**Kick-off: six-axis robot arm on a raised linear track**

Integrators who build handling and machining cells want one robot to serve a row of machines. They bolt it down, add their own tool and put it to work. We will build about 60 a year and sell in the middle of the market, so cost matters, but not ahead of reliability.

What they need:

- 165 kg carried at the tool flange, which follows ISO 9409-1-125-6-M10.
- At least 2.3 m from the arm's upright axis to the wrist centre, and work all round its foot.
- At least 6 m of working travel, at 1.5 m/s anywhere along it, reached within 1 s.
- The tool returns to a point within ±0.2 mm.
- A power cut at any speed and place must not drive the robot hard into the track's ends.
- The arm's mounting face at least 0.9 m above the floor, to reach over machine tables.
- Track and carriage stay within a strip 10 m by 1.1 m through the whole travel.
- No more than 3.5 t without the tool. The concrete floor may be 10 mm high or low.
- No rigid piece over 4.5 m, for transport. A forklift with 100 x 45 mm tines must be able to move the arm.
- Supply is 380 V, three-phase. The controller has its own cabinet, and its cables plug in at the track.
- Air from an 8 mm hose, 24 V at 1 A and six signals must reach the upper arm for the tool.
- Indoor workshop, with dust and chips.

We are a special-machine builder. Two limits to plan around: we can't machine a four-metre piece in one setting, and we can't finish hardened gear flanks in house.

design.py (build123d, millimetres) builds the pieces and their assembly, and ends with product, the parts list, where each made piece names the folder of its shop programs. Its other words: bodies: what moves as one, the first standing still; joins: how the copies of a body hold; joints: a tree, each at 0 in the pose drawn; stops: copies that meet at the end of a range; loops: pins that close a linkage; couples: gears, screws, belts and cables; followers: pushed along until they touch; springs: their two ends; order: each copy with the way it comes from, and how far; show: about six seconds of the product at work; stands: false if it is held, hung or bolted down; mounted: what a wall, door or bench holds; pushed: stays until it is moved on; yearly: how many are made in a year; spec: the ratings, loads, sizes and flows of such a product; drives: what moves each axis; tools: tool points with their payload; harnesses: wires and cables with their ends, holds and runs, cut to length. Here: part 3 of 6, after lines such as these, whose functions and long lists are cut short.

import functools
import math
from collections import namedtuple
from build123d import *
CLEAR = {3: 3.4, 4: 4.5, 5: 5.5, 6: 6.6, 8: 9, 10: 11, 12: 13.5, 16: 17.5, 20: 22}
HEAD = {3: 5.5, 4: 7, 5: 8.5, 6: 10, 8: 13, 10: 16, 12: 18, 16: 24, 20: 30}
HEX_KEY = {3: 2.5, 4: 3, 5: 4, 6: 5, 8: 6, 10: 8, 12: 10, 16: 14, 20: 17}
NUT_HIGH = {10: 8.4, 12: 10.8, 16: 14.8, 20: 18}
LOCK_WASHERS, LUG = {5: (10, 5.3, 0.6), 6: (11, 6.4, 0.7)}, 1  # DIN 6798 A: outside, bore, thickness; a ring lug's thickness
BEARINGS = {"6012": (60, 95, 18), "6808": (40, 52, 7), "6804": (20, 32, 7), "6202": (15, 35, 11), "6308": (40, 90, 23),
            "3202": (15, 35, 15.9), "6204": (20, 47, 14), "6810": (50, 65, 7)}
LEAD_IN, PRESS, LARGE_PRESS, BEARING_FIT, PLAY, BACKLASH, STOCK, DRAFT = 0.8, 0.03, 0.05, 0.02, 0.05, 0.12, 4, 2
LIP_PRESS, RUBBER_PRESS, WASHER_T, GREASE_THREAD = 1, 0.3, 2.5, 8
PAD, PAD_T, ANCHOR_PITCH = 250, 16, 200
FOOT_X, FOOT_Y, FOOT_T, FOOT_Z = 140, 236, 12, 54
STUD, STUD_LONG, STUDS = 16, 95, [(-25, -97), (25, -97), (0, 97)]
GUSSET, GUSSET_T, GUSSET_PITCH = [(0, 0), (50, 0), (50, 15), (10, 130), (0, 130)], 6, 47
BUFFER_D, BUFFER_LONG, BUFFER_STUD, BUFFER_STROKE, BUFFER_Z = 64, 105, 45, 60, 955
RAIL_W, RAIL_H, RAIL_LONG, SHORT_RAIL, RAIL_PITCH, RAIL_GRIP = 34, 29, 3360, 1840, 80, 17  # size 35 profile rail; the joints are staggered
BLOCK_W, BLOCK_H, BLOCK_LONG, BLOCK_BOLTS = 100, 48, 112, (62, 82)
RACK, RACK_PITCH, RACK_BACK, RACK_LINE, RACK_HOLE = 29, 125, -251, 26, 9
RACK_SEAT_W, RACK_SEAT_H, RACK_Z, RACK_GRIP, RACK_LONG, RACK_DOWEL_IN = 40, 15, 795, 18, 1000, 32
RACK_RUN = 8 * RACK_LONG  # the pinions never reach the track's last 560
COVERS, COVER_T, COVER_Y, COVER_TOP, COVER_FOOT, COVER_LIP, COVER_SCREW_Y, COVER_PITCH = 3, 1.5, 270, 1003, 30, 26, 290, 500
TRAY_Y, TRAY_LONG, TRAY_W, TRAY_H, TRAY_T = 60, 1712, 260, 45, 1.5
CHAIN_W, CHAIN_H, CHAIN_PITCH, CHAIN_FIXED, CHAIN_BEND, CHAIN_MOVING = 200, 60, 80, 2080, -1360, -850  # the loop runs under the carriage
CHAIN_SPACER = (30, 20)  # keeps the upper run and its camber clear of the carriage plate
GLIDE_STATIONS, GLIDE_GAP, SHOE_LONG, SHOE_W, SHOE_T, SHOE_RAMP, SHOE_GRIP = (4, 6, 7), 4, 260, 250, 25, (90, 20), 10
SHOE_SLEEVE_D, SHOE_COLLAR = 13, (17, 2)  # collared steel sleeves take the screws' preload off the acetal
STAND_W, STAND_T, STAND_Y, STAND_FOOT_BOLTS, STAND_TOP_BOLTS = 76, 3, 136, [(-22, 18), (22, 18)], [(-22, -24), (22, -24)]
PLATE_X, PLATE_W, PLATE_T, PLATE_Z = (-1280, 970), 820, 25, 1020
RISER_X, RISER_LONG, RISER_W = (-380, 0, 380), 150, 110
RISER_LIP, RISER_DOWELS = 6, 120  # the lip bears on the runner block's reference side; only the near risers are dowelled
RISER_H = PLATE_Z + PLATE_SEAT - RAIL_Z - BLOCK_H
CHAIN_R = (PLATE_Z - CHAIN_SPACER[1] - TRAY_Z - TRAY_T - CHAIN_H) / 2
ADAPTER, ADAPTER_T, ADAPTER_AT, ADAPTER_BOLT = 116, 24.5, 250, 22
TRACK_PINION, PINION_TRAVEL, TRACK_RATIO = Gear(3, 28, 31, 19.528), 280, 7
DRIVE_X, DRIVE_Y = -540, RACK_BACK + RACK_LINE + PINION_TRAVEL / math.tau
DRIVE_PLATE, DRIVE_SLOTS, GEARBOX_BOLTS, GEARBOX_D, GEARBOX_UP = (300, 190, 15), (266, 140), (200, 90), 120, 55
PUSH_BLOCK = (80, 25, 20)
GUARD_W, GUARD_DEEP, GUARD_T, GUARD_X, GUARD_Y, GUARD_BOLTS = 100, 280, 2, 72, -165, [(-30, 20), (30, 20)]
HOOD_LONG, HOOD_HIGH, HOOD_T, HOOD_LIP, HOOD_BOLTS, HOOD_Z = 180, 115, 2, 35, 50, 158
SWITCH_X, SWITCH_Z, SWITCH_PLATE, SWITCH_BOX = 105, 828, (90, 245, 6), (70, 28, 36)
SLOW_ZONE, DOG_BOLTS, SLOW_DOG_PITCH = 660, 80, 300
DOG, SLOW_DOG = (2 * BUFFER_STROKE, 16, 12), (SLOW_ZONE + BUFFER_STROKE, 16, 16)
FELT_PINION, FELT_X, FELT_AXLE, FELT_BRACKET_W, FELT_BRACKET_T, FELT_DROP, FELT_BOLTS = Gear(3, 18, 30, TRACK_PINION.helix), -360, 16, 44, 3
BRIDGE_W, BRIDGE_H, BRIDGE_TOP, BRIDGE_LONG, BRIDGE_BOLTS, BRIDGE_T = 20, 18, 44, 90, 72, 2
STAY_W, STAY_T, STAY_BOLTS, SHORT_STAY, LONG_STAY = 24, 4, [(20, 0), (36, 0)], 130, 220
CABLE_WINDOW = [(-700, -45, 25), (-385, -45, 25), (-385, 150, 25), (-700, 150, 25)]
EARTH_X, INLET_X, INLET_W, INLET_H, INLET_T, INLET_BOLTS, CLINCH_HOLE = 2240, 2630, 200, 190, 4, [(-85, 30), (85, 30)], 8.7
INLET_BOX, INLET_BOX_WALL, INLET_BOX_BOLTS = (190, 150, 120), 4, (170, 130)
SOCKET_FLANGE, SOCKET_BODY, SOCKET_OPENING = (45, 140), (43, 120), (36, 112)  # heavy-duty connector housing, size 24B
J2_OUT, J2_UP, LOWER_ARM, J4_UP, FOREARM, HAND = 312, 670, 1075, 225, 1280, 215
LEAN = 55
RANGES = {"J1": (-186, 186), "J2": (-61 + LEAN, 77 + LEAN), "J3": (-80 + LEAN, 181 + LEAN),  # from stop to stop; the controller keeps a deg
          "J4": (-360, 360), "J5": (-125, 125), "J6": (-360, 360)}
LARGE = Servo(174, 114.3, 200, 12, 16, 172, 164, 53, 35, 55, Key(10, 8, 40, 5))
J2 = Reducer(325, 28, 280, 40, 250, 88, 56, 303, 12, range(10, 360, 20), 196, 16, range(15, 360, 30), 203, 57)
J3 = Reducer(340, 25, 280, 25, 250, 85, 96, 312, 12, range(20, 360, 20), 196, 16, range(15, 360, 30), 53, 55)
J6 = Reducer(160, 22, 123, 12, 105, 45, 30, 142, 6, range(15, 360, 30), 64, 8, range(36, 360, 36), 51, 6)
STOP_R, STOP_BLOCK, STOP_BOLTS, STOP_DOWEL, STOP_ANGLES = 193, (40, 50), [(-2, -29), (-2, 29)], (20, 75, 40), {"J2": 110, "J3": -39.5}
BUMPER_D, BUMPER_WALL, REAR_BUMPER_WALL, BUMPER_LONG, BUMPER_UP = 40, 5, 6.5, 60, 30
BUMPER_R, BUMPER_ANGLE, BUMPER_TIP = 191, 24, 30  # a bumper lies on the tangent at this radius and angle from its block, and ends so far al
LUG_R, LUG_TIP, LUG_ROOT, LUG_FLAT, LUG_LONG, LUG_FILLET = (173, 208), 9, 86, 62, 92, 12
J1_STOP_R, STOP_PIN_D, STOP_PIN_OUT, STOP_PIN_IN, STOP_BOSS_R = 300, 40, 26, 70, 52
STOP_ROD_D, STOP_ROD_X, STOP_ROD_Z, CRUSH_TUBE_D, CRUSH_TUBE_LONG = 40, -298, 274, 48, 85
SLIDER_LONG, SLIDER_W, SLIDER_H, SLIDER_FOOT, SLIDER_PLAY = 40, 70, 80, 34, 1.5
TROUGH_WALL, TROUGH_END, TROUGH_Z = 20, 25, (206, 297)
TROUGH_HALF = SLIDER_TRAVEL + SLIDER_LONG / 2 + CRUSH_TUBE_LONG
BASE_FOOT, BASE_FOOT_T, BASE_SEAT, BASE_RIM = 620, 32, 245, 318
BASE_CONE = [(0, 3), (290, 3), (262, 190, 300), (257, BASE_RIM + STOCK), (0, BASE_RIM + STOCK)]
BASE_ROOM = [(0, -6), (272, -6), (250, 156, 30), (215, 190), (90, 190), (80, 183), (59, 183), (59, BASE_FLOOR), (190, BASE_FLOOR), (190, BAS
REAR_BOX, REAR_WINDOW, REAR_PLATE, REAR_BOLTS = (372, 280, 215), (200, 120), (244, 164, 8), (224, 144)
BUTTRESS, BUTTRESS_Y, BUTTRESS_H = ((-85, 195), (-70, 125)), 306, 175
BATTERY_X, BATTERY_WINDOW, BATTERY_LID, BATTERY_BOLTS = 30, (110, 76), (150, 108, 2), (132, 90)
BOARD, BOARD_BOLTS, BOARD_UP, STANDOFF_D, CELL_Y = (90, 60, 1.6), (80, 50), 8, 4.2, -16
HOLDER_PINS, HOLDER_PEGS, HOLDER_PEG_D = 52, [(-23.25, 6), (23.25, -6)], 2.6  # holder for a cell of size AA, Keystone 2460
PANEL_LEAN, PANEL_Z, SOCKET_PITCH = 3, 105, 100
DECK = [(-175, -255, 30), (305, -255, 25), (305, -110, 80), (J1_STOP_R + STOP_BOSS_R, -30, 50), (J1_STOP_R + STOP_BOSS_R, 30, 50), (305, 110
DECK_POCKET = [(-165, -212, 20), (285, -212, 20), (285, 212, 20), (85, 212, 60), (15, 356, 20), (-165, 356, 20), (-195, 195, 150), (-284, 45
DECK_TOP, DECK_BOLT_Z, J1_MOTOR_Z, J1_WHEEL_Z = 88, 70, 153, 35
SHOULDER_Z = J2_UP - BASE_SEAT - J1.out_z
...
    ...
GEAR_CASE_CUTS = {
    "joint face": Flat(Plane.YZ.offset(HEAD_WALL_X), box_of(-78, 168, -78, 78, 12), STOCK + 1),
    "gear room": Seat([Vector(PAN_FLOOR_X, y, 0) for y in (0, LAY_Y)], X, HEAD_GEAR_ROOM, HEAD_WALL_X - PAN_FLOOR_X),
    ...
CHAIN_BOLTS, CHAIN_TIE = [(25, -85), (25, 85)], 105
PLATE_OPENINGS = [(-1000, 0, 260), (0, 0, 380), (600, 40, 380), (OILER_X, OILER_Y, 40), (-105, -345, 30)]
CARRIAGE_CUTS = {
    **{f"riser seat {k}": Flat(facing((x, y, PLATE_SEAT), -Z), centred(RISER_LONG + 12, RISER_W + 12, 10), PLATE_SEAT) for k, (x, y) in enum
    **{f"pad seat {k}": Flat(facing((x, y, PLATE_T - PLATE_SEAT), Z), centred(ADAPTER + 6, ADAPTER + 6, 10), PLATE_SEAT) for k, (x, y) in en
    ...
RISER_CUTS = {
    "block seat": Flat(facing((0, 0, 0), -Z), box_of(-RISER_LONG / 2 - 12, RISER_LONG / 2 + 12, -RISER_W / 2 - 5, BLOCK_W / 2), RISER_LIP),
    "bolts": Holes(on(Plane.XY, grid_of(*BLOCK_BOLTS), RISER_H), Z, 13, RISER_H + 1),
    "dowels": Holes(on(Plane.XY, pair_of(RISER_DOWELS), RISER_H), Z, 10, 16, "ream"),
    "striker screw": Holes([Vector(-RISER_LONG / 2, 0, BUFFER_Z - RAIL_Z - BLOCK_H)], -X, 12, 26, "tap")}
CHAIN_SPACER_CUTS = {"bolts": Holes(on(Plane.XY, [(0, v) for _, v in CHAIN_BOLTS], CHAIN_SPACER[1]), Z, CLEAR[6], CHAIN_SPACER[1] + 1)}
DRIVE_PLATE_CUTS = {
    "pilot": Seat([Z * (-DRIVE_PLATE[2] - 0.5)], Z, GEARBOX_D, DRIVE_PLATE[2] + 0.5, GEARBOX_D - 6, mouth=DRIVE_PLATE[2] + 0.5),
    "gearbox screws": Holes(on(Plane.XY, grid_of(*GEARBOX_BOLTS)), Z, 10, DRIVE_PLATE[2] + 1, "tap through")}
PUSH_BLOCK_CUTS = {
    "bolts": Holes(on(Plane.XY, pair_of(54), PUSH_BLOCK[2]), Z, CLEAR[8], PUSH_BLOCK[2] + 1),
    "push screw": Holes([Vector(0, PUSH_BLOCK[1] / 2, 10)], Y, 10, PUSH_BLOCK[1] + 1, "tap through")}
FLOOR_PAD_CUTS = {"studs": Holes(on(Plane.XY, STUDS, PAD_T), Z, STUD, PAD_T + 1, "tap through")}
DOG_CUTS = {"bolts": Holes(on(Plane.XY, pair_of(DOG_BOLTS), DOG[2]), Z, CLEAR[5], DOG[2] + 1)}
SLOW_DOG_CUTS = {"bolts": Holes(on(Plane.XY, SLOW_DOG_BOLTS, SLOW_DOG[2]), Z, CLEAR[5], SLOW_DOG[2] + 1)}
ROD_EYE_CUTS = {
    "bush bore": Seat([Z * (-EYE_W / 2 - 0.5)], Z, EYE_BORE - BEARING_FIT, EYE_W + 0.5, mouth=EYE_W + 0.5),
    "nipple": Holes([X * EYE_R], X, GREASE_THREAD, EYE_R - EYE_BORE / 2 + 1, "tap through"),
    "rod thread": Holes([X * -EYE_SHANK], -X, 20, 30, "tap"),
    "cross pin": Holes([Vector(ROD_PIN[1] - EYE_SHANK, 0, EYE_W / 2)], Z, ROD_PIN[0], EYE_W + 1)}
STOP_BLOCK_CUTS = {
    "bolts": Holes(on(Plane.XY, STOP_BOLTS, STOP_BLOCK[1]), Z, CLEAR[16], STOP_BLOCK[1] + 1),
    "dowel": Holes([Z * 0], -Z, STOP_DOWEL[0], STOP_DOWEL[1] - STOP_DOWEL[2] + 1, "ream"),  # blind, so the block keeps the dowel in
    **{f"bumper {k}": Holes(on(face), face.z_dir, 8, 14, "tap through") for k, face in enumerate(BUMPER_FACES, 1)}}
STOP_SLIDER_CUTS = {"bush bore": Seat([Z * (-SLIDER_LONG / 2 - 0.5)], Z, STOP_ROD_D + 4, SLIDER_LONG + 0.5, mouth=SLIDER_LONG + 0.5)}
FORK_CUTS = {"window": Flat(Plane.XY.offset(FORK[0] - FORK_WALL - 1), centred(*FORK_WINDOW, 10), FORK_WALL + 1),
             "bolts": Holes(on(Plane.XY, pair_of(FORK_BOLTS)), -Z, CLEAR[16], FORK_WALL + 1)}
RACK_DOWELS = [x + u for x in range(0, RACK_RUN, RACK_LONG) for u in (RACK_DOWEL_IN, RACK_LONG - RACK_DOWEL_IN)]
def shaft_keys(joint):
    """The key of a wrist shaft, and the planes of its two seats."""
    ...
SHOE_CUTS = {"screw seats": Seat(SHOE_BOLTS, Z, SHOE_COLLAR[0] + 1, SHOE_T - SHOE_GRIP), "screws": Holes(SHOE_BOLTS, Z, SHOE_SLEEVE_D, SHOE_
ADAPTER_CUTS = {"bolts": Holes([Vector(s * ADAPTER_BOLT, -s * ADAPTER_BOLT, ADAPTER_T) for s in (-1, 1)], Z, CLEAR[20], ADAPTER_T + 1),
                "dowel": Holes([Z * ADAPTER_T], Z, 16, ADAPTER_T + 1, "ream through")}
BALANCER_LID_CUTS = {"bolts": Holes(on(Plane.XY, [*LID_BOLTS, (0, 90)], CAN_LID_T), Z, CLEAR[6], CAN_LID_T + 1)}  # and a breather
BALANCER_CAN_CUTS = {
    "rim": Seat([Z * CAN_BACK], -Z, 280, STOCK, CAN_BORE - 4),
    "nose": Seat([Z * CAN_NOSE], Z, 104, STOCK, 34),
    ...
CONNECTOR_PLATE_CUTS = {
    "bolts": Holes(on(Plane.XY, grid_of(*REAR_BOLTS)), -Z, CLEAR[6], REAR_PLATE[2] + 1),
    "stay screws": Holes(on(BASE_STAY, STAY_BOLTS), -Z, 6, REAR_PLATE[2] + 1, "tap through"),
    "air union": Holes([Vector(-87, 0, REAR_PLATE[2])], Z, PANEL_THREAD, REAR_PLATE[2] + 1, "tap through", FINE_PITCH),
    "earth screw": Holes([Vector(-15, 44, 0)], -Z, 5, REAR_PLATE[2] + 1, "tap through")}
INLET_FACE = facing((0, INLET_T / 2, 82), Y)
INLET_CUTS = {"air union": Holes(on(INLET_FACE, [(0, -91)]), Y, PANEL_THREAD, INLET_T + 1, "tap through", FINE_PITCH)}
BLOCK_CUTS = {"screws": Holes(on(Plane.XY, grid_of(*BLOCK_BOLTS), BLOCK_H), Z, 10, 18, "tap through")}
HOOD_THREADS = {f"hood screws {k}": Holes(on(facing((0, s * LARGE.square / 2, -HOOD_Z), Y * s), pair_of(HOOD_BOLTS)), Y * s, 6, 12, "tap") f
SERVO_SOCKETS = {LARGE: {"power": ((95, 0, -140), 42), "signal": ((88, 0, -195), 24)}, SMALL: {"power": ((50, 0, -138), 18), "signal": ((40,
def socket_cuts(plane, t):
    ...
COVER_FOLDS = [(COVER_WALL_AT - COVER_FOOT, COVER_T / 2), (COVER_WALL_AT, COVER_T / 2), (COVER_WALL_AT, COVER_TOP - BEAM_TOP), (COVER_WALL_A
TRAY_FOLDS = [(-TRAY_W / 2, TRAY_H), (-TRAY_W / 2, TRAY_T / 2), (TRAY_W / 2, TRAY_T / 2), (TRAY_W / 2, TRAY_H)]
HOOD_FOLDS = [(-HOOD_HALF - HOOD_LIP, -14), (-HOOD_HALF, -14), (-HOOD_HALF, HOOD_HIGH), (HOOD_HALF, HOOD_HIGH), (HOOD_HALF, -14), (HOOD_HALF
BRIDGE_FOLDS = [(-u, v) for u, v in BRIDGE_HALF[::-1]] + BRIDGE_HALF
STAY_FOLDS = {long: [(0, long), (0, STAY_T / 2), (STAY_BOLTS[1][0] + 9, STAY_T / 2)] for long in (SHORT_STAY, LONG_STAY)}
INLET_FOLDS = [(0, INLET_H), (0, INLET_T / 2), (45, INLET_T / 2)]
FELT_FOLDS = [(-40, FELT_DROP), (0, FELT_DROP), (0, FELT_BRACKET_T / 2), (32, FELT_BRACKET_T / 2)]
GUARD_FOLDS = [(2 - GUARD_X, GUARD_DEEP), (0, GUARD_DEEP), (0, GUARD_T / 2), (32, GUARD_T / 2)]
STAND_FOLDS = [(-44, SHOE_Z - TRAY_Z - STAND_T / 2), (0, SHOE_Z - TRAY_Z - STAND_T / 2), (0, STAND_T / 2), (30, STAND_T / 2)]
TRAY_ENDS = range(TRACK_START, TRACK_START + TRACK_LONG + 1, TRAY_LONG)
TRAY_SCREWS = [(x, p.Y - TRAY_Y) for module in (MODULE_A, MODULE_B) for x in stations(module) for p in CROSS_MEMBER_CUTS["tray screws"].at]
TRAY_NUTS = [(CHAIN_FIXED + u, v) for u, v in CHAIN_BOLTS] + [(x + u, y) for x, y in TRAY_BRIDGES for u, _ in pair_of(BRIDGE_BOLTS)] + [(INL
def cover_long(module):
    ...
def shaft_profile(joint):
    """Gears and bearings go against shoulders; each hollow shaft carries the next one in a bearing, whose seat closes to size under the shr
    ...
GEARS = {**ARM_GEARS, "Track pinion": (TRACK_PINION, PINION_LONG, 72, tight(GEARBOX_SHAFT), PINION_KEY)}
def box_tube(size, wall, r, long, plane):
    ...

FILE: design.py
def make_gusset():
    with BuildPart() as gusset:
        slab(GUSSET, GUSSET_T, Plane.XY.offset(-GUSSET_T / 2))
    return gusset.part


def make_foot_plate():
    with BuildPart() as foot:
        slab(centred(FOOT_X, FOOT_Y, 10), FOOT_T)
        pierce([*STUDS, (0, 0)], CLEAR[STUD])
    return foot.part


def make_floor_pad():
    with BuildPart() as pad:
        slab(centred(PAD, PAD, 25), PAD_T)
        pierce(grid_of(ANCHOR_PITCH, ANCHOR_PITCH), 18)  # for M16 resin anchors
        pierce([(0, 0)], 120)  # grout opening
        machine(FLOOR_PAD_CUTS)
    return pad.part


def make_rail_cover(module):
    with BuildPart() as cover:
        folded(COVER_FOLDS, COVER_T, cover_long(module))
        pierce([(k * COVER_PITCH, 0) for k in (-1, 0, 1)], 6, reach=10)
    return cover.part


def make_tray(k):
    start, end = TRAY_ENDS[k:k + 2]
    with BuildPart() as tray:
        folded(TRAY_FOLDS, TRAY_T, end - start - 2)
        pierce([(x - (start + end) / 2, y) for x, y in TRAY_SCREWS if start < x < end], 5)
        if nuts := [(x - (start + end) / 2, y) for x, y in TRAY_NUTS if start < x < end]:
            pierce(nuts, CLINCH_HOLE)
    return tray.part


def make_glide_stand():
    with BuildPart() as stand:
        folded(STAND_FOLDS, STAND_T, STAND_W)
        pierce(STAND_FOOT_BOLTS, 5, reach=10)
        pierce(STAND_TOP_BOLTS, CLINCH_HOLE)
    return stand.part


def shoe_section():
    half = [(SHOE_LONG / 2, 0), (SHOE_LONG / 2, SHOE_T - SHOE_RAMP[1]), (SHOE_LONG / 2 - SHOE_RAMP[0], SHOE_T)]
    return half + [(-u, v) for u, v in half[::-1]]


def make_glide_shoe():
    with BuildPart() as shoe:
        slab(shoe_section(), SHOE_W, Plane.XZ.offset(-SHOE_W / 2))
        machine(SHOE_CUTS)
    return shoe.part


def make_shoe_sleeve():
    bore, shank, collar = CLEAR[6] / 2, SHOE_SLEEVE_D / 2 - PLAY, SHOE_COLLAR[0] / 2
    return make_turned([(bore, -SHOE_GRIP), (shank, -SHOE_GRIP), (shank, 0), (collar, 0), (collar, SHOE_COLLAR[1]), (bore, SHOE_COLLAR[1])])


def make_inlet_bracket():
    with BuildPart() as bracket:
        folded(INLET_FOLDS, INLET_T, INLET_W)
        pierce(INLET_BOLTS, CLEAR[6], reach=10)
        socket_openings(INLET_FACE, INLET_T)
        pierce(grid_of(*INLET_BOX_BOLTS), CLEAR[5], INLET_FACE, 20)
        machine(INLET_CUTS)
    return bracket.part


def socket_openings(plane, t):
    for u, _ in pair_of(SOCKET_PITCH):
        slab([(u + a, b, r) for a, b, r in centred(*SOCKET_OPENING, 3)], t + 2, plane.offset(-t - 1), mode=CUT)
    machine(socket_cuts(plane, t))


def make_switch_dog():
    with BuildPart() as dog:
        slab(centred(*DOG[:2]), DOG[2])
        machine(DOG_CUTS)
    return dog.part


def make_slow_dog():
    with BuildPart() as dog:
        slab(box_of(-BUFFER_STROKE, SLOW_ZONE, -SLOW_DOG[1] / 2, SLOW_DOG[1] / 2), SLOW_DOG[2])
        machine(SLOW_DOG_CUTS)
    return dog.part


# ======== Carriage ========
def carriage_blank():
    with BuildPart() as plate:
        slab(box_of(*PLATE_X, -PLATE_W / 2, PLATE_W / 2, 15), PLATE_T)
        for x, y, d in PLATE_OPENINGS:
            pierce([(x, y)], d)
        slab(CABLE_WINDOW, PLATE_T, mode=CUT)
        pierce([(DRIVE_X, DRIVE_Y)], GEARBOX_D + 20)
    return plate.part


def make_carriage_plate():
    with BuildPart() as plate:
        add(carriage_blank())
        machine(CARRIAGE_CUTS)
    return plate.part


def make_riser():
    with BuildPart() as riser:
        slab(centred(RISER_LONG, RISER_W), RISER_H + RISER_LIP, Plane.XY.offset(-RISER_LIP))
        machine(RISER_CUTS)
    return riser.part


def make_chain_spacer():
    with BuildPart() as spacer:
        slab(centred(CHAIN_SPACER[0], CHAIN_W), CHAIN_SPACER[1])
        machine(CHAIN_SPACER_CUTS)
    return spacer.part


def make_felt_bracket():
    with BuildPart() as bracket:
        folded(FELT_FOLDS, FELT_BRACKET_T, FELT_BRACKET_W)
        pierce(FELT_BOLTS, 7, reach=10)
        pierce([(0, FELT_X - FELT_FACE.origin.X)], CLEAR[10])
    return bracket.part


def make_adapter_pad():
    with BuildPart() as pad:
        slab(centred(ADAPTER, ADAPTER, 15), ADAPTER_T)
        machine(ADAPTER_CUTS)
    return pad.part


def make_drive_plate():
    with BuildPart() as plate:
        with BuildSketch():
            RectangleRounded(*DRIVE_PLATE[:2], 10)
            with Locations(*grid_of(*DRIVE_SLOTS)):
                SlotOverall(28, 14, rotation=90, mode=CUT)  # the slots set the pinion's mesh
        extrude(amount=-DRIVE_PLATE[2])
        machine(DRIVE_PLATE_CUTS)
    return plate.part


def make_push_block():
    with BuildPart() as block:
        slab(centred(*PUSH_BLOCK[:2]), PUSH_BLOCK[2])
        machine(PUSH_BLOCK_CUTS)
    return block.part


def make_pinion_guard():
    with BuildPart() as guard:
        folded(GUARD_FOLDS, GUARD_T, GUARD_W)
        pierce(GUARD_BOLTS, 7, reach=10)
    return guard.part


def make_motor_hood():
    with BuildPart() as hood:
        folded(HOOD_FOLDS, HOOD_T, HOOD_LONG)
        pierce(pair_of(HOOD_BOLTS), 7, Plane.XZ)
    return hood.part


def make_switch_plate():
    wide, high, t = SWITCH_PLATE
    with BuildPart() as plate:
        slab(box_of(-wide / 2, wide / 2, PLATE_T / 2 - high, PLATE_T / 2, 5), t)
        pierce(pair_of(60) + pair_of(50, SWITCH_Z - PLATE_Z - PLATE_T / 2), CLEAR[6])
    return plate.part


def make_tie_bridge():
    with BuildPart() as bridge:
        folded(BRIDGE_FOLDS, BRIDGE_T, BRIDGE_W)
        pierce([(0, -BRIDGE_BOLTS / 2), (0, BRIDGE_BOLTS / 2)], 7)
    return bridge.part


def make_cable_stay(long):
    with BuildPart() as stay:
        folded(STAY_FOLDS[long], STAY_T, STAY_W)
        pierce([(0, u) for u, _ in STAY_BOLTS], CLEAR[6])
    return stay.part


# ======== Gears and shafts ========
def gear_profile(name):
    gear, long, hub, bore, _ = GEARS[name]
    tip, b, step = gear.module * (gear.teeth / math.cos(math.radians(gear.helix)) / 2 + 1), bore / 2, long - gear.wide
    boss = [(hub / 2 - LEAD_IN, 0), (hub / 2, LEAD_IN), (hub / 2, step)] if step else []
    return [(b + LEAD_IN, 0), *boss, (tip, step), (tip, long), (b + LEAD_IN, long), (b, long - LEAD_IN), (b, LEAD_IN)]


def toothed(gear, z):
    if gear.helix:
        twist = math.degrees(2 * gear.wide * math.sin(math.radians(gear.helix)) / gear.module / gear.teeth)
        add(Solid.extrude_linear_with_rotation(Pos(0, 0, z) * teeth_sketch(gear), (0, 0, z), Z * gear.wide, twist))
    else:
        slab(teeth_sketch(gear), gear.wide, Plane.XY.offset(z))


def make_gear(name):
    """A keyed gear: its hub stands on z = 0, its teeth are at the far end."""
    gear, long, hub, bore, key = GEARS[name]
    step = long - gear.wide
    with BuildPart() as wheel:
        toothed(gear, step)
        if step:
            turned([(0, 0), (hub / 2 - LEAD_IN, 0), (hub / 2, LEAD_IN), (hub / 2, step), (0, step)])
        turned([(0, 0), (bore / 2 + LEAD_IN, 0), (bore / 2, LEAD_IN), (bore / 2, long - LEAD_IN), (bore / 2 + LEAD_IN, long), (0, long)], mode=CUT)
        keyway(bore, key, 0, long)
    return wheel.part


def make_wrist_shaft(joint):
    return make_keyed_shaft(shaft_profile(joint), *shaft_keys(joint))


def make_keyed_shaft(profile, key, seats):
    with BuildPart() as shaft:
        turned(profile)
        for seat in seats:
            key_shape(key, seat, CUT)
    return shaft.part


def make_turned(profile, cuts=None):
    with BuildPart() as piece:
        turned(profile)
        machine(cuts or {})
    return piece.part


# ======== Castings: each is its rough body, less its cored rooms, less what is machined ========
def cast(rough, rooms, cuts):
    with BuildPart() as casting:
        add(rough)
        add(rooms, mode=CUT)
        machine(cuts)
    return casting.part


def boss(plane, d, low, high=STOCK):
    """A drafted pad that stands from low below a machined face to its stock above it."""
    turned([(0, -low), (d / 2 + (low + high) * math.tan(math.radians(DRAFT)), -low), (d / 2, high), (0, high)], plane)


def hump(low, high, z0, z1, edge=0, plane=Plane.XY, mode=Mode.ADD):
    """A straight loft between two outlines."""
    with BuildPart() as lump:
        loft([plane.offset(z0) * outline(low), plane.offset(z1) * outline(high)], ruled=True)
        if edge:
            fillet(lump.faces().sort_by(Axis(plane.origin, plane.z_dir))[-1].edges(), edge)
    add(lump.part, mode=mode)


def buttress(side, wall, z0):
    (a, b), (c, d), lean = *BUTTRESS, (BUTTRESS_H - 3) * PANEL_UP / PANEL_OUT
    hump(box_of(a + wall, b - wall, side * 150, side * (BUTTRESS_Y - wall), 12), box_of(c + wall, d - wall, side * 150, side * (BUTTRESS_Y - wall - lean), 12), z0, BUTTRESS_H - wall, 8)


def rough_base():
    with BuildPart() as base:
        slab(centred(BASE_FOOT, BASE_FOOT, 50), BASE_FOOT_T + STOCK - 3, Plane.XY.offset(3), DRAFT, 5)
        turned(BASE_CONE)
        blend(base, 10)
        slab(box_of(-REAR_BOX[0], -180, -REAR_BOX[1] / 2, REAR_BOX[1] / 2), REAR_BOX[2] - 3, Plane.XY.offset(3), PANEL_LEAN, 14)
        trough, end = BASE_CUTS["trough"], TROUGH_HALF + TROUGH_END + 5
        half = [(STOP_ROD_X + s * (SLIDER_W / 2 + SLIDER_PLAY + TROUGH_WALL), end, 14) for s in (-1, 1)] + [(-185, 150, 0)]
        slab(half + [(x, -y, r) for x, y, r in half[::-1]], TROUGH_Z[1] - TROUGH_Z[0], Plane.XY.offset(TROUGH_Z[0]), 1.2)
        hump(*(centred(SLIDER_W - spare, 2 * TROUGH_HALF - 3 - spare, 10) for spare in (8, 3)), STOCK, trough.high + 1, plane=trough.plane, mode=CUT)
        for side in (-1, 1):
            buttress(side, 0, 3)
        for x, y in CORNERS:
            hump(box_of(240, 385, -10, 10, 4), box_of(240, 262, -6, 6, 4), 20, 215, plane=facing((0, 0, 0), Z, Vector(x, y)))
            boss(facing((x, y, 0), -Z), 104, 5)
    return base.part

def base_rooms():
    with BuildPart() as rooms:
        turned(BASE_ROOM)
        for side in (-1, 1):
            buttress(side, 24, -6)
        slab(centred(*REAR_WINDOW, 12), 190, REAR_FACE.offset(-180))
        slab(box_of(-338, -230, -108, 108, 20), 68, Plane.XY.offset(150), edge=12)
        slab(centred(*BATTERY_WINDOW, 8), 70, BATTERY_FACE.offset(-60))
    return rooms.part


def make_base():
    return cast(rough_base(), base_rooms(), BASE_CUTS)


def rough_turret():
    near, far = SHOULDER_Y
    with BuildSketch() as shoulder:
        with Locations((J2_OUT, SHOULDER_Z)):
            Circle(SHOULDER_R)
        Polygon((118, 40), (290, 40), (J2_OUT + 120, SHOULDER_Z - 160), (140, SHOULDER_Z - 60), align=None)
        fillet(shoulder.vertices().filter_by(lambda v: 60 < v.Y < SHOULDER_Z - 10), 60)
    with BuildPart() as turret:
        slab(DECK, DECK_TOP + 2, Plane.XY.offset(-2), DRAFT, 12)
        boss(facing((0, 0, -RECESS), -Z), 376, 5)
        slab(shoulder.face(), far - near, Plane.XZ.offset(-far), edge=38)
        boss(J2_FACE, J2.d + 12, 10)
        boss(LIFTING_EYE, 64, 45)
        slab(stop_pad(), 10 + STOCK, STOP_FACES["J2"].offset(-10))
        hump(box_of(-112, 135, -251, -62, 25), box_of(-92, 135, -250, -68, 20), 60, J1_MOTOR_Z - 3, 4)
        slab(centred(176, 176, 14), 12 + STOCK, facing(J1_MOTOR.origin - Z * 12, Z), DRAFT)
        hump(box_of(-4, 50, -16, 16, 6), box_of(-2, 48, -14, 14, 4), DECK_TOP - DECK_STAY.origin.Z - 2, 0, plane=DECK_STAY)
        slab(NEAR_EAR, 78, Plane.XZ.offset(EAR_GAP - BALANCER_Y + 2), edge=14)
        slab(NEAR_WEB, EAR_T - 8, Plane.XZ.offset(EAR_GAP - BALANCER_Y + 4), edge=8)
        slab([(u, -v, *r) for u, v, *r in FAR_EAR], EAR_T - 6, facing((0, BALANCER_Y + EAR_GAP + 2, 0), Y), edge=8)
        for face in EAR_FACES:
            turned([(0, -EAR_T), (EAR_R, -EAR_T, 4), (EAR_R - 2, STOCK, 6), (0, STOCK)], face)
        for face in FORK_FACES:
            slab(centred(116, 68, 8), 16 + STOCK, face.offset(-16))
    return turret.part


def turret_rooms():
    with BuildPart() as rooms:
        slab(DECK_POCKET, 72, Plane.XY.offset(-6), DRAFT, 8)
        turned([(0, -10), (190, -10), (193, 70), (0, 70)], mode=CUT)
        slab(box_of(-108, 140, -260, -150), 80, Plane.XY.offset(-10), mode=CUT)
        turned([(0, -10), (STOP_BOSS_R - 3, -10), (STOP_BOSS_R, 70), (0, 70)], facing(X * J1_STOP_R, Z), CUT)
        hump(box_of(160, J1_STOP_R, -13, 13), box_of(160, J1_STOP_R, -16, 16), -10, 70, mode=CUT)
        turned(sleeve(STOP_PIN_D - 2 * STOCK, 0, -6, STOP_PIN_IN - STOCK), facing(X * J1_STOP_R, Z))
        turned([(0, -12), (139, -12), (138, 66, 3), (45, 66), (45, 95), (0, 95)])
        turned(sleeve(110, 0, -10, J1_MOTOR_Z - J1_WHEEL_Z + 8), J1_MOTOR)
        wall = J2_MOTOR_Y - J2_FACE.origin.Y
        turned([(0, 10), (135, 10), (134, wall + 58), (184, wall + 58, 10), (184, wall + 30, 10), (48, wall + 34), (48, wall - STOCK), (126, wall - STOCK, 6), (142, wall - 20), (0, wall - 20)], J2_FACE)
        turned([(0, -54), (28, -54, 8), (28, 0), (0, 0)], LIFTING_EYE, CUT)
        slab(box_of(-80, 108, -228, -88, 25), 91, Plane.XY.offset(J1_WHEEL_Z - 8))
        slab(EAR_ROOM, 37, Plane.XZ.offset(-36))
        for face in EAR_FACES:
            turned(sleeve(TRUNNION_D - 2 * STOCK, 0, -EAR_T - 5, STOCK + 5), face)
        slab((outline(LEG_ROOM) - Face(Wire.make_circle(SHOULDER_R + 6, Plane((J2_OUT, SHOULDER_Z))))).face(), 70, Plane.XZ.offset(114))
    return rooms.part


def make_turret():
    return cast(rough_turret(), turret_rooms(), TURRET_CUTS)


def arm_loft(rows, wall):
    sections = []
    for z, rear, front, far in rows:
        rear, front, near, far = rear + wall, front - wall, ARM_NEAR + wall, far - wall
        lean = (far - ARM_PARTING) * 0.06
        sections.append(Plane.XY.offset(z) * outline([(rear + 2, near, 24 - wall), (front - 2, near, 24 - wall), (front, ARM_PARTING),
                                                      (front - lean, far, 40 - wall), (rear + lean, far, 40 - wall), (rear, ARM_PARTING)]))
    loft(sections)


def arm_relief(wall):
    slab([(x, wall - z, *r) for x, z, *r in ARM_RELIEF], ARM_RELIEF_Y + wall, facing((0, 0, 0), Y), edge=10 + wall, mode=CUT)


def stop_lug(side):
    """A ramp round the joint's axis, blended in at its root; its face meets the bumper that lies along y."""
    (inner, outer), top, lean = LUG_R, LUG_ROOT + 10, math.tan(math.radians(1.5))
    face = lambda z: BUMPER_TIP + PLAY + (BUMPER_UP + BUMPER_D / 2 - z) * lean
    toe, heel, root = BUMPER_TIP - LUG_FILLET - 3, BUMPER_TIP + LUG_LONG, LUG_ROOT + 0.5
    ramp = [(toe, top, 0), (toe, root, 0), (face(root), root, LUG_FILLET), (face(LUG_TIP), LUG_TIP, 0), (BUMPER_TIP + LUG_FLAT, LUG_TIP, 10), (heel, root, LUG_FILLET), (heel + 10, root, 0), (heel + 10, top, 0)]
    with BuildPart() as lug:
        turned([(inner, LUG_TIP), (outer, LUG_TIP), (outer + 2, top), (inner - LUG_FILLET - 4, top), (inner - LUG_FILLET - 4, root), (inner - 2, root, LUG_FILLET)], facing((0, 0, 0), Z, -X))
        slab([(side * t, z, r) for t, z, r in ramp], outer + 10, Plane.YZ, mode=Mode.INTERSECT)
    return lug.part


def rough_lower_arm():
    with BuildPart() as arm:
        arm_loft(ARM_ROWS, 0)
        turned([(0, -300), (ARM_NOTCH, -300), (ARM_NOTCH, -80, 40), (190, 1, 30), (0, 1)], facing(DISC_FACE.origin, Y, Z), CUT)
        arm_relief(0)
        turned(ARM_HUB, facing((0, 0, 0), Y, -Z))
        boss(facing((0, 0, 0), -Y), 284, 8)
        turned([(0, -2), (ELBOW_R, -2, 5), (ELBOW_R - 2, ARM_FAR - ELBOW_Y - 3, 16), (0, ARM_FAR - ELBOW_Y - 3)], facing(DISC_FACE.origin, Y, Z))
        boss(facing(on(DISC_FACE, z=-RECESS)[0], -Y), 284, 8)
        boss(DISC_FACE.offset(ARM_FAR - ELBOW_Y), 248, 8, 3)
        boss(CRANK_FACE, 72, 115)
        for face in ARM_BRIDGE_FACES:
            hump(centred(112, 44, 12), centred(98, 30, 8), -36, 0, plane=face)
        slab(ARM_PAD, 18, Plane.XZ.offset(-8), 8)
        for joint, face, reducer in (("J2", HUB_FACE, J2), ("J3", DISC_FACE, J3)):
            for side, end in zip((1, -1), RANGES[joint]):
                add(stop_plane(on(face, z=-reducer.out_z)[0], STOP_ANGLES[joint] + LEAN - end + side * BUMPER_ANGLE) * stop_lug(side))
    return arm.part


def lower_arm_rooms():
    with BuildPart() as rooms:
        arm_loft(ARM_ROWS, ARM_WALL)
        turned([(0, -300), (ARM_NOTCH + ARM_WALL, -300), (ARM_NOTCH + ARM_WALL, -74, 50), (215, -2), (215, 80), (0, 80)], facing(DISC_FACE.origin, Y, Z), CUT)
        arm_relief(ARM_WALL)
        turned([(0, -10), (165, -10), (165, 200), (0, 200)], facing((0, 0, 0), Y, -Z), CUT)
        slab(centred(600, 600), 130, mode=CUT)
        turned([(142, 22, 8), (195, 22, 8), (195, 72, 10), (142, 112, 8)], facing((0, 0, 0), Y, -Z))
        turned(sleeve(88, 0, 88, 130), facing((-CRANK, 0, 0), Y), CUT)
        turned(sleeve(CRANK_PIN - 2 * STOCK, 0, STOCK - 50, 10), CRANK_FACE)
        turned([(0, -12), (121, -12), (121, -2.5), (80, -2.5), (74, 8), (31, 8), (31, 65), (0, 65)], DISC_FACE)
        turned([(0, HUB_FLOOR + STOCK), (121, HUB_FLOOR + STOCK, 4), (124, 140), (0, 140)], facing((0, 0, 0), Y, -Z))
        for x, z in CORE_HOLES:
            turned(sleeve(CORE_HOLE_D - 6, 0, 0, 30), facing((x, 0, z), Y))
    return rooms.part


def make_lower_arm():
    return cast(rough_lower_arm(), lower_arm_rooms(), LOWER_ARM_CUTS)


def side_wall():
    """The wall and its cheek, with the blend that runs round their root on the bulkhead."""
    (inner, outer), near, root = CHEEK_WALL, WALL_Y + 1, Plane.YZ.offset(BULKHEAD_X + 1.5)
    section = lambda lean: [(near, -280, 10), (180, -280, 10), (180, 400, 10), (inner + lean, 400, 10), (inner + lean, WALL_TOP - lean, 24), (near, WALL_TOP - lean, 16)]
    with BuildPart() as wall:
        slab(box_of(0, 240, -340, 460), 8, root)
        hump(section(WALL_LEAN), section(0), -250, 2, plane=root)
        blend(wall, WALL_BLEND)
        slab(SIDE_WALL, 200, Plane.XZ.offset(-200), mode=Mode.INTERSECT)
        slab([(40, -240), (WALL_FAR, -240), (WALL_FAR, 20), (outer, 90), (outer, 318, 28), (115, 348), (40, 348)], 300, root.offset(-280), mode=Mode.INTERSECT)
    return wall.part


def rough_elbow_housing():
    front = Plane.YZ.offset(BULKHEAD_X + BULKHEAD_T - 0.5)
    with BuildPart() as chin:
        slab(box_of(-40, 180, -240, 240), 4, front.offset(-4))
        for y in CHIN_RIBS:
            slab(box_of(y - CHIN_RIB_T / 2, y + CHIN_RIB_T / 2, -220, 220, 8), 50, front.offset(-1), DRAFT)
            blend(chin, 6)
        slab(CHIN_SIDE, 200, Plane.XZ.offset(-CHIN_RIBS[-1] - CHIN_RIB_T / 2), mode=Mode.INTERSECT)
    with BuildPart() as elbow:
        slab(BULKHEAD, BULKHEAD_T - 1, Plane.YZ.offset(BULKHEAD_X + 1), DRAFT, 6)
        slab(BULKHEAD_PAD, STOCK + 2, Plane.YZ.offset(BULKHEAD_X - STOCK))
        boss(facing((GEAR_CASE_X, 0, J4_UP), X), 2 * BELL_R - 2, GEAR_CASE_X - BULKHEAD_X - 1)
        boss(facing((BULKHEAD_X + BULKHEAD_T - STOCK, *COVER_LUGS[-1]), X), 22, BULKHEAD_T, 0)
        add(chin.part)
        add(side_wall())
        turned([(0, -70), (ELBOW_R - 2, -70, 20), (ELBOW_R - 1, STOCK), (0, STOCK)], J3_FACE)
        slab(centred(176, 176, 14), 6 + STOCK, facing(J3_MOTOR.origin + Y * 6, -Y))
        slab(stop_pad(), 24 + STOCK, STOP_FACES["J3"].offset(-24))
    return elbow.part


def elbow_housing_rooms():
    floor = J3_WHEEL_Y - 5 - J3_FACE.origin.Y
    with BuildPart() as rooms:
        turned([(0, 10), (135, 10), (134, -38), (116, -38), (114, floor, 4), (38, floor), (38, -95), (0, -95)], J3_FACE)
        turned(sleeve(74, 0, -10, 60), J3_MOTOR)
        slab([(-78, -60, 10), (-78, -165, 10), (-38, -206, 10), (138, -206, 10), (138, -40, 10), (60, -40, 10)], 16, Plane.XZ.offset(-115))
        for s in (-1, 1):
            slab([(x, -s * z, r) for x, z, r in WALL_ROOM], (WALL_ROOM_Y[1] - WALL_ROOM_Y[0]) / 2, facing(Y * (sum(WALL_ROOM_Y) / 2), Y * s), edge=7)
        turned([(0, BULKHEAD_T), (GEAR_ROOM_R, BULKHEAD_T), (GEAR_ROOM_R + 2, 85), (0, 85)], BULKHEAD_FACE)
    return rooms.part


def make_elbow_housing():
    return cast(rough_elbow_housing(), elbow_housing_rooms(), ELBOW_CUTS)


def motor_cover_body(wall):
    with BuildPart() as body:
        slab(grown([(-u, v, r) for u, v, r in COVER_SECTION], -wall), 260, facing((BULKHEAD_X + STOCK, 0, 0), -X, -Y), COVER_DRAFT)
        slab(grown(COVER_SIDE, -wall), 500, Plane.XZ.offset(-250), mode=Mode.INTERSECT)
        back = body.faces().filter_by(lambda f: f.normal_at().X < -0.3).edges()
        fillet([e for e in back if sum(e.is_same(other) for other in back) == 1], 10 - wall)
        slab(grown(COVER_STEP, wall), 202 + wall, Plane.XZ.rotated((0, 0, COVER_DRAFT)).offset(-200), edge=5, mode=CUT)
    return body.part


def rough_motor_cover():
    with BuildPart() as cover:
        add(motor_cover_body(0))
        for y, z in COVER_LUGS:
            slab(box_of(-12, 8, -14, 14, 6), LUG_T + STOCK, facing((BULKHEAD_X + STOCK, y, z), -X, -Y if y < COVER_SECTION[0][0] else Z), DRAFT)
    return cover.part


def motor_cover_rooms():
    edge = WALL_Y - 2
    with BuildPart() as rooms:
        add(motor_cover_body(MOTOR_COVER_WALL))
        slab([(-120, edge), (BULKHEAD_X - WALL_BLEND, edge), (BULKHEAD_X + 6, edge - WALL_BLEND - 6), (BULKHEAD_X + 6, 150), (-120, 150)], 440, Plane.XY.offset(-250))
        slab(grown(SIDE_WALL, 2), 38, Plane.XZ.offset(-150))
    return rooms.part


def make_motor_cover():
    return cast(rough_motor_cover(), motor_cover_rooms(), MOTOR_COVER_CUTS)


def rough_forearm():
    with BuildPart() as forearm:
        turned(FOREARM_SKIN)
        for z in FOREARM_PADS:
            turned([(0, -16), (19, -16), (14, 0, 3), (0, 0)], facing((0, FOREARM_R + 9, z), Y))
    return forearm.part


def forearm_rooms():
    return make_turned(FOREARM_ROOM)


def make_forearm():
    return cast(rough_forearm(), forearm_rooms(), FOREARM_CUTS)


def rough_wrist_housing():
    with BuildPart() as housing:
        turned(BARREL, facing((0, 0, 0), Y))
        turned(NECK, facing((0, 0, 0), X, -Y))
    return housing.part


def wrist_housing_rooms():
    with BuildPart() as rooms:
        turned([(0, J5_Y - 12), (45, J5_Y - 12), (45, 32, 6), (0, 32)], facing((0, 0, 0), Y))
        turned([(0, -200), (41.5, -200), (41.5, -24, 3), (0, -24)], facing((0, 0, 0), X, -Y))
    return rooms.part


def make_wrist_housing():
    return cast(rough_wrist_housing(), wrist_housing_rooms(), WRIST_HOUSING_CUTS)


def rough_wrist_head():
    with BuildSketch() as cheek:
        Circle(CHEEK_R)
        add(outline([(30, -118), (160, -90, 16), (160, 90, 16), (30, 118)]))
        fillet(cheek.vertices().filter_by(lambda v: 20 < v.X < 110), 100)
    with BuildPart() as head:
        slab(cheek.face(), 28, Plane.XZ.offset(-CHEEK_Y - 30), DRAFT, 5)
        boss(facing(Y * CHEEK_Y, -Y), CAP_D + 2, 4)
        boss(facing(on(CHEEK_FACE, z=-RECESS)[0], Y), 168, 5)
        slab(HEAD_WALL, J6_X - HEAD_WALL_X + 2 * STOCK, Plane.YZ.offset(HEAD_WALL_X - STOCK))
        hump(box_of(116, 158, -89, 89, 12), box_of(118, 156, -87, 87, 6), CHEEK_Y + 25, -92, 4, facing((0, 0, 0), Y))
    return head.part


def wrist_head_rooms():
    with BuildPart() as rooms:
        turned(sleeve(HEAD_GEAR_ROOM - 2 * STOCK, 0, -30, 10), J6_FACE)
    return rooms.part


def make_wrist_head():
    return cast(rough_wrist_head(), wrist_head_rooms(), WRIST_HEAD_CUTS)


def rough_gear_case():
    rim = J6.pcd / 2 + 9
    with BuildPart() as flange:
        turned([(0, PAN_FLANGE_X - 10), (rim + 2, PAN_FLANGE_X - 0.5), (rim + 2, HEAD_WALL_X + 1.2), (0, HEAD_WALL_X + 3.6)], facing((0, 0, 0), X, -Y))
        slab([(*polar(r, s * a), 7) for s in (1, -1) for r, a in ((rim + 1, 56), (rim - 1, 120), (rim, 150), (rim - 9, 180))[::s][s < 0:]], 30, Plane.YZ.offset(105), mode=Mode.INTERSECT)
    with BuildPart() as case:
        turned(CASE_HUB, facing((0, 0, 0), Y, -X))
        turned(CASE_ARM, LAY_FACE)
        turned(CASE_PAN, facing((0, 0, 0), X, -Y))
        add(flange.part)
    return case.part


def gear_case_rooms():
    with BuildPart() as rooms:
        turned(sleeve(58, 0, BARREL_FACE - 8, CASE_END + 10), facing((0, 0, 0), Y))
        turned([(0, 6), (29, 6), (29, 25), (19.5, 34), (19.5, 113), (43, 113), (43, 140), (0, 140)], LAY_FACE)
    return rooms.part


def make_gear_case():
    return cast(rough_gear_case(), gear_case_rooms(), GEAR_CASE_CUTS)


# ======== Balancer ========
def rough_balancer_can():
    with BuildPart() as can:
        turned(CAN, facing((0, 0, 0), Z, Y))
        turned([(0, -144), (36, -142.5), (42, -120), (42, 120), (36, 142.5), (0, 144)], facing((0, 0, 0), X))
    return can.part


def balancer_can_rooms():
    return make_turned(CAN_ROOM)


def make_balancer_can():
    return cast(rough_balancer_can(), balancer_can_rooms(), BALANCER_CAN_CUTS)


def make_balancer_lid():
    with BuildPart() as lid:
        turned(sleeve(272, 0, 0, CAN_LID_T))
        machine(BALANCER_LID_CUTS)
    return lid.part


def make_spring(name):
    """The room that the coil takes as it is fitted"""
    d, wire, _ = SPRINGS[name]
    return make_turned(sleeve(d, d - 2 * wire, 0, SPRING_FITTED))


def make_rod_eye():
    with BuildPart() as eye:
        with BuildSketch() as shape:
            Circle(EYE_R)
            Rectangle(EYE_SHANK, EYE_W, align=(Align.MAX, Align.CENTER))
            fillet(shape.vertices().filter_by(lambda v: -EYE_SHANK + 1 < v.X < 0), 20)
        extrude(amount=EYE_W / 2, both=True)
        machine(ROD_EYE_CUTS)
    return eye.part


# ======== Panels and board ========
def make_connector_plate():
    with BuildPart() as plate:
        slab(centred(*REAR_PLATE[:2], 8), REAR_PLATE[2])
        socket_openings(Plane.XY.offset(REAR_PLATE[2]), REAR_PLATE[2])
        machine(CONNECTOR_PLATE_CUTS)
    return plate.part


def make_battery_lid():
    with BuildPart() as lid:
        slab(centred(*BATTERY_LID[:2], 8), BATTERY_LID[2])
        pierce(grid_of(*BATTERY_BOLTS), CLEAR[6])
        pierce(grid_of(*BOARD_BOLTS), STANDOFF_D)
    return lid.part


def make_battery_board():
    with BuildPart() as board:
        slab(centred(*BOARD[:2]), BOARD[2])
        pierce(grid_of(*BOARD_BOLTS), 3.2)
        pierce([(u, CELL_Y + v) for u, v in HOLDER_PEGS], HOLDER_PEG_D)
    return board.part


def make_fork_pocket():
    with BuildPart() as pocket:
        box_tube(FORK[::-1], FORK_WALL, 2 * FORK_WALL, FORK_LONG, facing((-FORK_LONG / 2, 0, FORK[0] / 2), X))
        machine(FORK_CUTS)
    return pocket.part


def make_fork_outrigger():
    with BuildPart() as outrigger:
        box_tube((FORK_LONG, FORK[1]), FORK_WALL, 2 * FORK_WALL, OUTRIGGER, Plane.XY)
    return outrigger.part


def make_stop_block():
    ends = [[(p.X, p.Y) for p in on(face, [(0, BUMPER_D / 2), (0, -BUMPER_D / 2)])] for face in BUMPER_FACES]
    with BuildPart() as block:
        slab([*ends[0], (STOP_BLOCK[0] / 2, 0, 150), *ends[1], (-STOP_BLOCK[0] / 2, 0, 150)], STOP_BLOCK[1])
        machine(STOP_BLOCK_CUTS)
    return block.part


def make_stop_slider():
    with BuildPart() as slider:
        slab(box_of(-SLIDER_W / 2, SLIDER_W / 2, -SLIDER_FOOT, SLIDER_H - SLIDER_FOOT), SLIDER_LONG, Plane.XY.offset(-SLIDER_LONG / 2))
        machine(STOP_SLIDER_CUTS)
    return slider.part


def make_fork_plate():
    with BuildPart() as plate:
        slab(centred(FORK_LONG, FORK[1], 2 * FORK_WALL), FORK_BACK)
        pierce(pair_of(FORK_BOLTS), CLEAR[16])
    return plate.part


# ======== Bought parts ========
def hexagon(across):
    return circle_of(across / math.cos(math.radians(30)), range(0, 360, 60))


@functools.cache
def make_cap_screw(d, long):
    with BuildPart() as screw:
        turned([(0, -long), (d / 2, -long), (d / 2, 0), (HEAD[d] / 2, 0), (HEAD[d] / 2, d), (0, d)])
        slab(hexagon(HEX_KEY[d]), d, Plane.XY.offset(0.45 * d), mode=CUT)
    return screw.part


def make_grease_nipple():
    with BuildPart() as nipple:
        turned([(0, -8), (GREASE_THREAD / 2, -8), (GREASE_THREAD / 2, 4), (2.3, 6.5), (3.25, 8.5), (2, 11), (0, 11)])
        slab(hexagon(9), 3, Plane.XY.offset(1))
    return nipple.part


def make_grease_plug():
    with BuildPart() as plug:
        turned(sleeve(GREASE_THREAD, 0, -8, 0))
        slab(hexagon(4), 4, Plane.XY.offset(-4), mode=CUT)
    return plug.part


def make_nut(d, locking=False):
    with BuildPart() as nut:
        slab(hexagon(HEAD[d]), NUT_HIGH[d])
        if locking:
            turned([(0, NUT_HIGH[d]), (0.47 * HEAD[d], NUT_HIGH[d]), (0.4 * HEAD[d], 1.2 * d), (0, 1.2 * d)])
        pierce([(0, 0)], d)
    return nut.part


def make_clinch_nut():
    return make_turned([(3, -0.9), (CLINCH_HOLE / 2, -0.9), (CLINCH_HOLE / 2, 0), (5.5, 0), (5.5, 4), (3, 4)])


def make_lock_washer(d):
    """Its teeth bite through the paint; drawn pressed flat and plain"""
    outside, bore, t = LOCK_WASHERS[d]
    return make_turned(sleeve(outside, bore, 0, t))


def make_key(key):
    with BuildPart() as piece:
        key_shape(key)
    return piece.part


def make_bearing_ring(number, inner):
    """The row of balls is a ridge of the outer ring that runs in the inner ring's groove"""
    bore, d, wide = BEARINGS[number]
    b = bore / 2 - BEARING_FIT / 4
    race, deep = bore / 2 + 0.16 * (d - bore) + PLAY * (not inner), 0.05 * (d - bore)
    track = [(race, wide), (race, 0.7 * wide), (race - deep, wide / 2), (race, 0.3 * wide), (race, 0)]
    return make_turned(([(b, 0), (b, wide)] if inner else sleeve(d, 0, 0, wide, 0.3)[:4]) + track)


def make_needle_bearing():
    """Outer ring and needles as one sleeve, with the grease hole"""
    with BuildPart() as ring:
        turned(sleeve(EYE_BORE, CRANK_PIN + FLOAT_FIT, 0, EYE_BEARING_W, 0.5))
        pierce([(0, EYE_BEARING_W / 2)], 3, Plane.YZ.offset(EYE_BORE / 2), 20)
    return ring.part


def make_eye_seal():
    r, b = (EYE_BORE + RUBBER_PRESS) / 2, (CRANK_PIN - LIP_PRESS) / 2
    return make_turned([(r, 0), (r, EYE_SEAL_W), (b + 1.5, EYE_SEAL_W), (b, 1), (b + 1, 0), (b + 2.5, 2.5), (r - 1.5, 2.5), (r - 1.5, 0)])


def rail_section(grow=0):
    half = [(RAIL_W / 2 + grow, 0), (RAIL_W / 2 + grow, 9), (12 + grow, 13), (12 + grow, 18), (RAIL_W / 2 + grow, 22), (RAIL_W / 2 + grow, 26), (14 + grow, RAIL_H + grow)]
    return half + [(-u, v) for u, v in half[::-1]]


def make_rail(long):
    holes = [(x, 0) for x in range(RAIL_PITCH // 2, long, RAIL_PITCH)]
    with BuildPart() as rail:
        slab(rail_section(), long, Plane.YZ)
        pierce(holes, CLEAR[8])
        pierce(holes, 14, Plane.XY.offset(RAIL_GRIP + 10), 20)
    return rail.part


def make_runner_block():
    with BuildPart() as block:
        slab([(-35, 8), (35, 8), (35, 30), (BLOCK_W / 2, 30), (BLOCK_W / 2, BLOCK_H), (-BLOCK_W / 2, BLOCK_H), (-BLOCK_W / 2, 30), (-35, 30)], 80, Plane.YZ.offset(-40))
        slab(box_of(-34, 34, 8, BLOCK_H - 2), BLOCK_LONG, Plane.YZ.offset(-BLOCK_LONG / 2))
        turned(sleeve(8, 0, 0, 12, 1), facing((BLOCK_LONG / 2, 0, 39), X))
        slab(rail_section(PLAY), BLOCK_LONG, Plane.YZ.offset(-BLOCK_LONG / 2), mode=CUT)
        machine(BLOCK_CUTS)
    return block.part

def make_rack():
    """The eight butted lengths, drawn as one"""
    m, slant = TRACK_PINION.module, math.radians(TRACK_PINION.helix)
    pitch, flank = PINION_TRAVEL / TRACK_PINION.teeth, math.tan(math.radians(20)) / math.cos(slant)
    gap = [(side * (pitch / 4 + h * flank + BACKLASH / 2), RACK_LINE + h) for side, h in ((-1, m), (-1, -1.25 * m), (1, -1.25 * m), (1, m))]
    teeth = [(k * pitch + u, v) for k in range(-2, round(RACK_RUN / pitch) + 1) for u, v in gap]
    with BuildPart() as rack:
        extrude(outline([(teeth[0][0], 0), *teeth, (teeth[-1][0], 0)]), RACK / math.cos(slant), dir=(math.sin(slant), 0, math.cos(slant)))
        slab(box_of(0, RACK_RUN, -1, RACK + 1), RACK + 2, Plane.XY.offset(-1), mode=Mode.INTERSECT)
        holes = [((k + 0.5) * RACK_PITCH, RACK_HOLE) for k in range(RACK_RUN // RACK_PITCH)]
        pierce(holes, CLEAR[8])
        pierce(holes, 14, Plane.XY.offset(RACK_GRIP + 10), 20)
        pierce([(x, RACK_HOLE) for x in RACK_DOWELS], 8)
    return rack.part


def make_energy_chain():
    """Side links, cross bars and the two end brackets, about the middle of the bend."""
    r, h, side = CHAIN_R, CHAIN_H / 2, 8
    runs = {-1: CHAIN_FIXED - CHAIN_BEND, 1: CHAIN_MOVING - CHAIN_BEND}
    pins, links = ([Pos(x, s * r) for s, long in runs.items() for x in range(CHAIN_PITCH // k, long + 1, CHAIN_PITCH)]
                   + [Rot(0, 0, a) * Pos(0, r) for a in range(15 * (k - 1), 181, 30)] for k in (1, 2))
    with BuildSketch() as band:
        Circle(r + h)
        Circle(r - h, mode=CUT)
        Rectangle(2 * r, 4 * r, align=(Align.MIN, Align.CENTER), mode=CUT)
        add([outline(box_of(0, long + 45, s * r - h, s * r + h)) for s, long in runs.items()])
        with Locations(*[pin * Pos(0, s * h) for pin in pins for s in runs]):
            Rectangle(4, 36, mode=CUT)
    with BuildSketch() as bars:
        with Locations(*[link * Pos(0, s * (h - 4)) for link in links for s in runs]):
            Rectangle(30, 6)
        add([outline(box_of(long + 10, long + 45, s * (r + h - 4), s * (r + h))) for s, long in runs.items()])
    with BuildPart() as chain:
        for y in (CHAIN_W / 2 - side, -CHAIN_W / 2):
            slab(band.face(), side, Plane.XZ.offset(y))
        extrude(Plane.XZ * bars.sketch, CHAIN_W / 2 - side, both=True)
        for s, long in runs.items():
            pierce([(long + u, v) for u, v in CHAIN_BOLTS], CLEAR[6], Plane.XY.offset(s * (r + h)), 10)
    return chain.part


def make_buffer():
    r = BUFFER_D / 2
    ribs = [corner for z in (32, 62) for corner in ((r, z - 7, 4), (r - 5, z, 3), (r, z + 7, 4))]
    return make_turned([(0, -BUFFER_STUD), (6, -BUFFER_STUD), (6, 0), (r, 0), *ribs, (r, 86, 6), (r - 10, BUFFER_LONG, 5), (0, BUFFER_LONG)])


def servo_rotor_profile(servo, grow=0):
    """Shaft with the pinion's shoulder, magnets and brake disc."""
    r, core, back = servo.shaft / 2 + grow, 0.27 * servo.square + grow, -servo.long
    return [(0, back + 6 - grow), (r, back + 6 - grow), (r, back + 20 - grow), (core, back + 20 - grow), (core, back + 26 + grow), (r, back + 26 + grow),
            (r, back + 45 - grow), (core, back + 45 - grow), (core, -25 + grow), (r + 3, -25 + grow), (r + 3, PINION_SEAT), (r, PINION_SEAT),
            (r, servo.shaft_long - 1), (r - 1, servo.shaft_long), (0, servo.shaft_long)]


@functools.cache
def make_servo_stator(servo):
    a, bolts = servo.square / 2, circle_of(servo.pcd, range(45, 360, 90))
    c = bolts[0][0] * 2 - a - HEAD[servo.screw] * 0.85
    with BuildPart() as stator:
        slab(centred(servo.square, servo.square, servo.square / 8), servo.flange, Plane.XY.offset(-servo.flange))
        slab([(a, -c), (a, c), (c, a), (-c, a), (-a, c), (-a, -c), (-c, -a), (c, -a)], servo.long, Plane.XY.offset(-servo.long))
        turned(sleeve(servo.spigot - PLAY, 0, -2, 4, 0.5))
        at, size = SERVO_SOCKETS[servo]["power"]
        slab(centred(size, size, 3), 14, facing(at, X).offset(-14))
        turned(servo_rotor_profile(servo, PLAY), mode=CUT)
        pierce(bolts, CLEAR[servo.screw])
        machine(HOOD_THREADS if servo is LARGE else {})
    return stator.part


@functools.cache
def make_servo_rotor(servo):
    with BuildPart() as rotor:
        turned(servo_rotor_profile(servo))
        key_shape(servo.key, key_plane(servo.shaft, servo.key, servo.shaft_long - servo.key.long / 2 - 3))
    return rotor.part


@functools.cache
def make_servo_encoder(servo):
    r, back = servo.cap_d / 2, -servo.long - servo.cap_long
    at, size = SERVO_SOCKETS[servo]["signal"]
    with BuildPart() as encoder:
        turned([(0, -servo.long), (r, -servo.long), (r - 3, back + 4, r / 6), (r / 2, back + 4), (r / 2 - 3, back), (0, back)])
        slab(centred(size, size, 3), 14, facing(at, X).offset(-14))
    return encoder.part


def race(reducer, grow):
    """The output's flank, with the vee of the two angular-contact rows that carry it."""
    r, mid = reducer.out_d / 2 - PLAY + grow, (reducer.out_z - reducer.back) / 2 - 6
    return [(r, -reducer.back), (r, mid - 20), (r - 10, mid - 10), (r - 10, mid + 10), (r, mid + 20)]
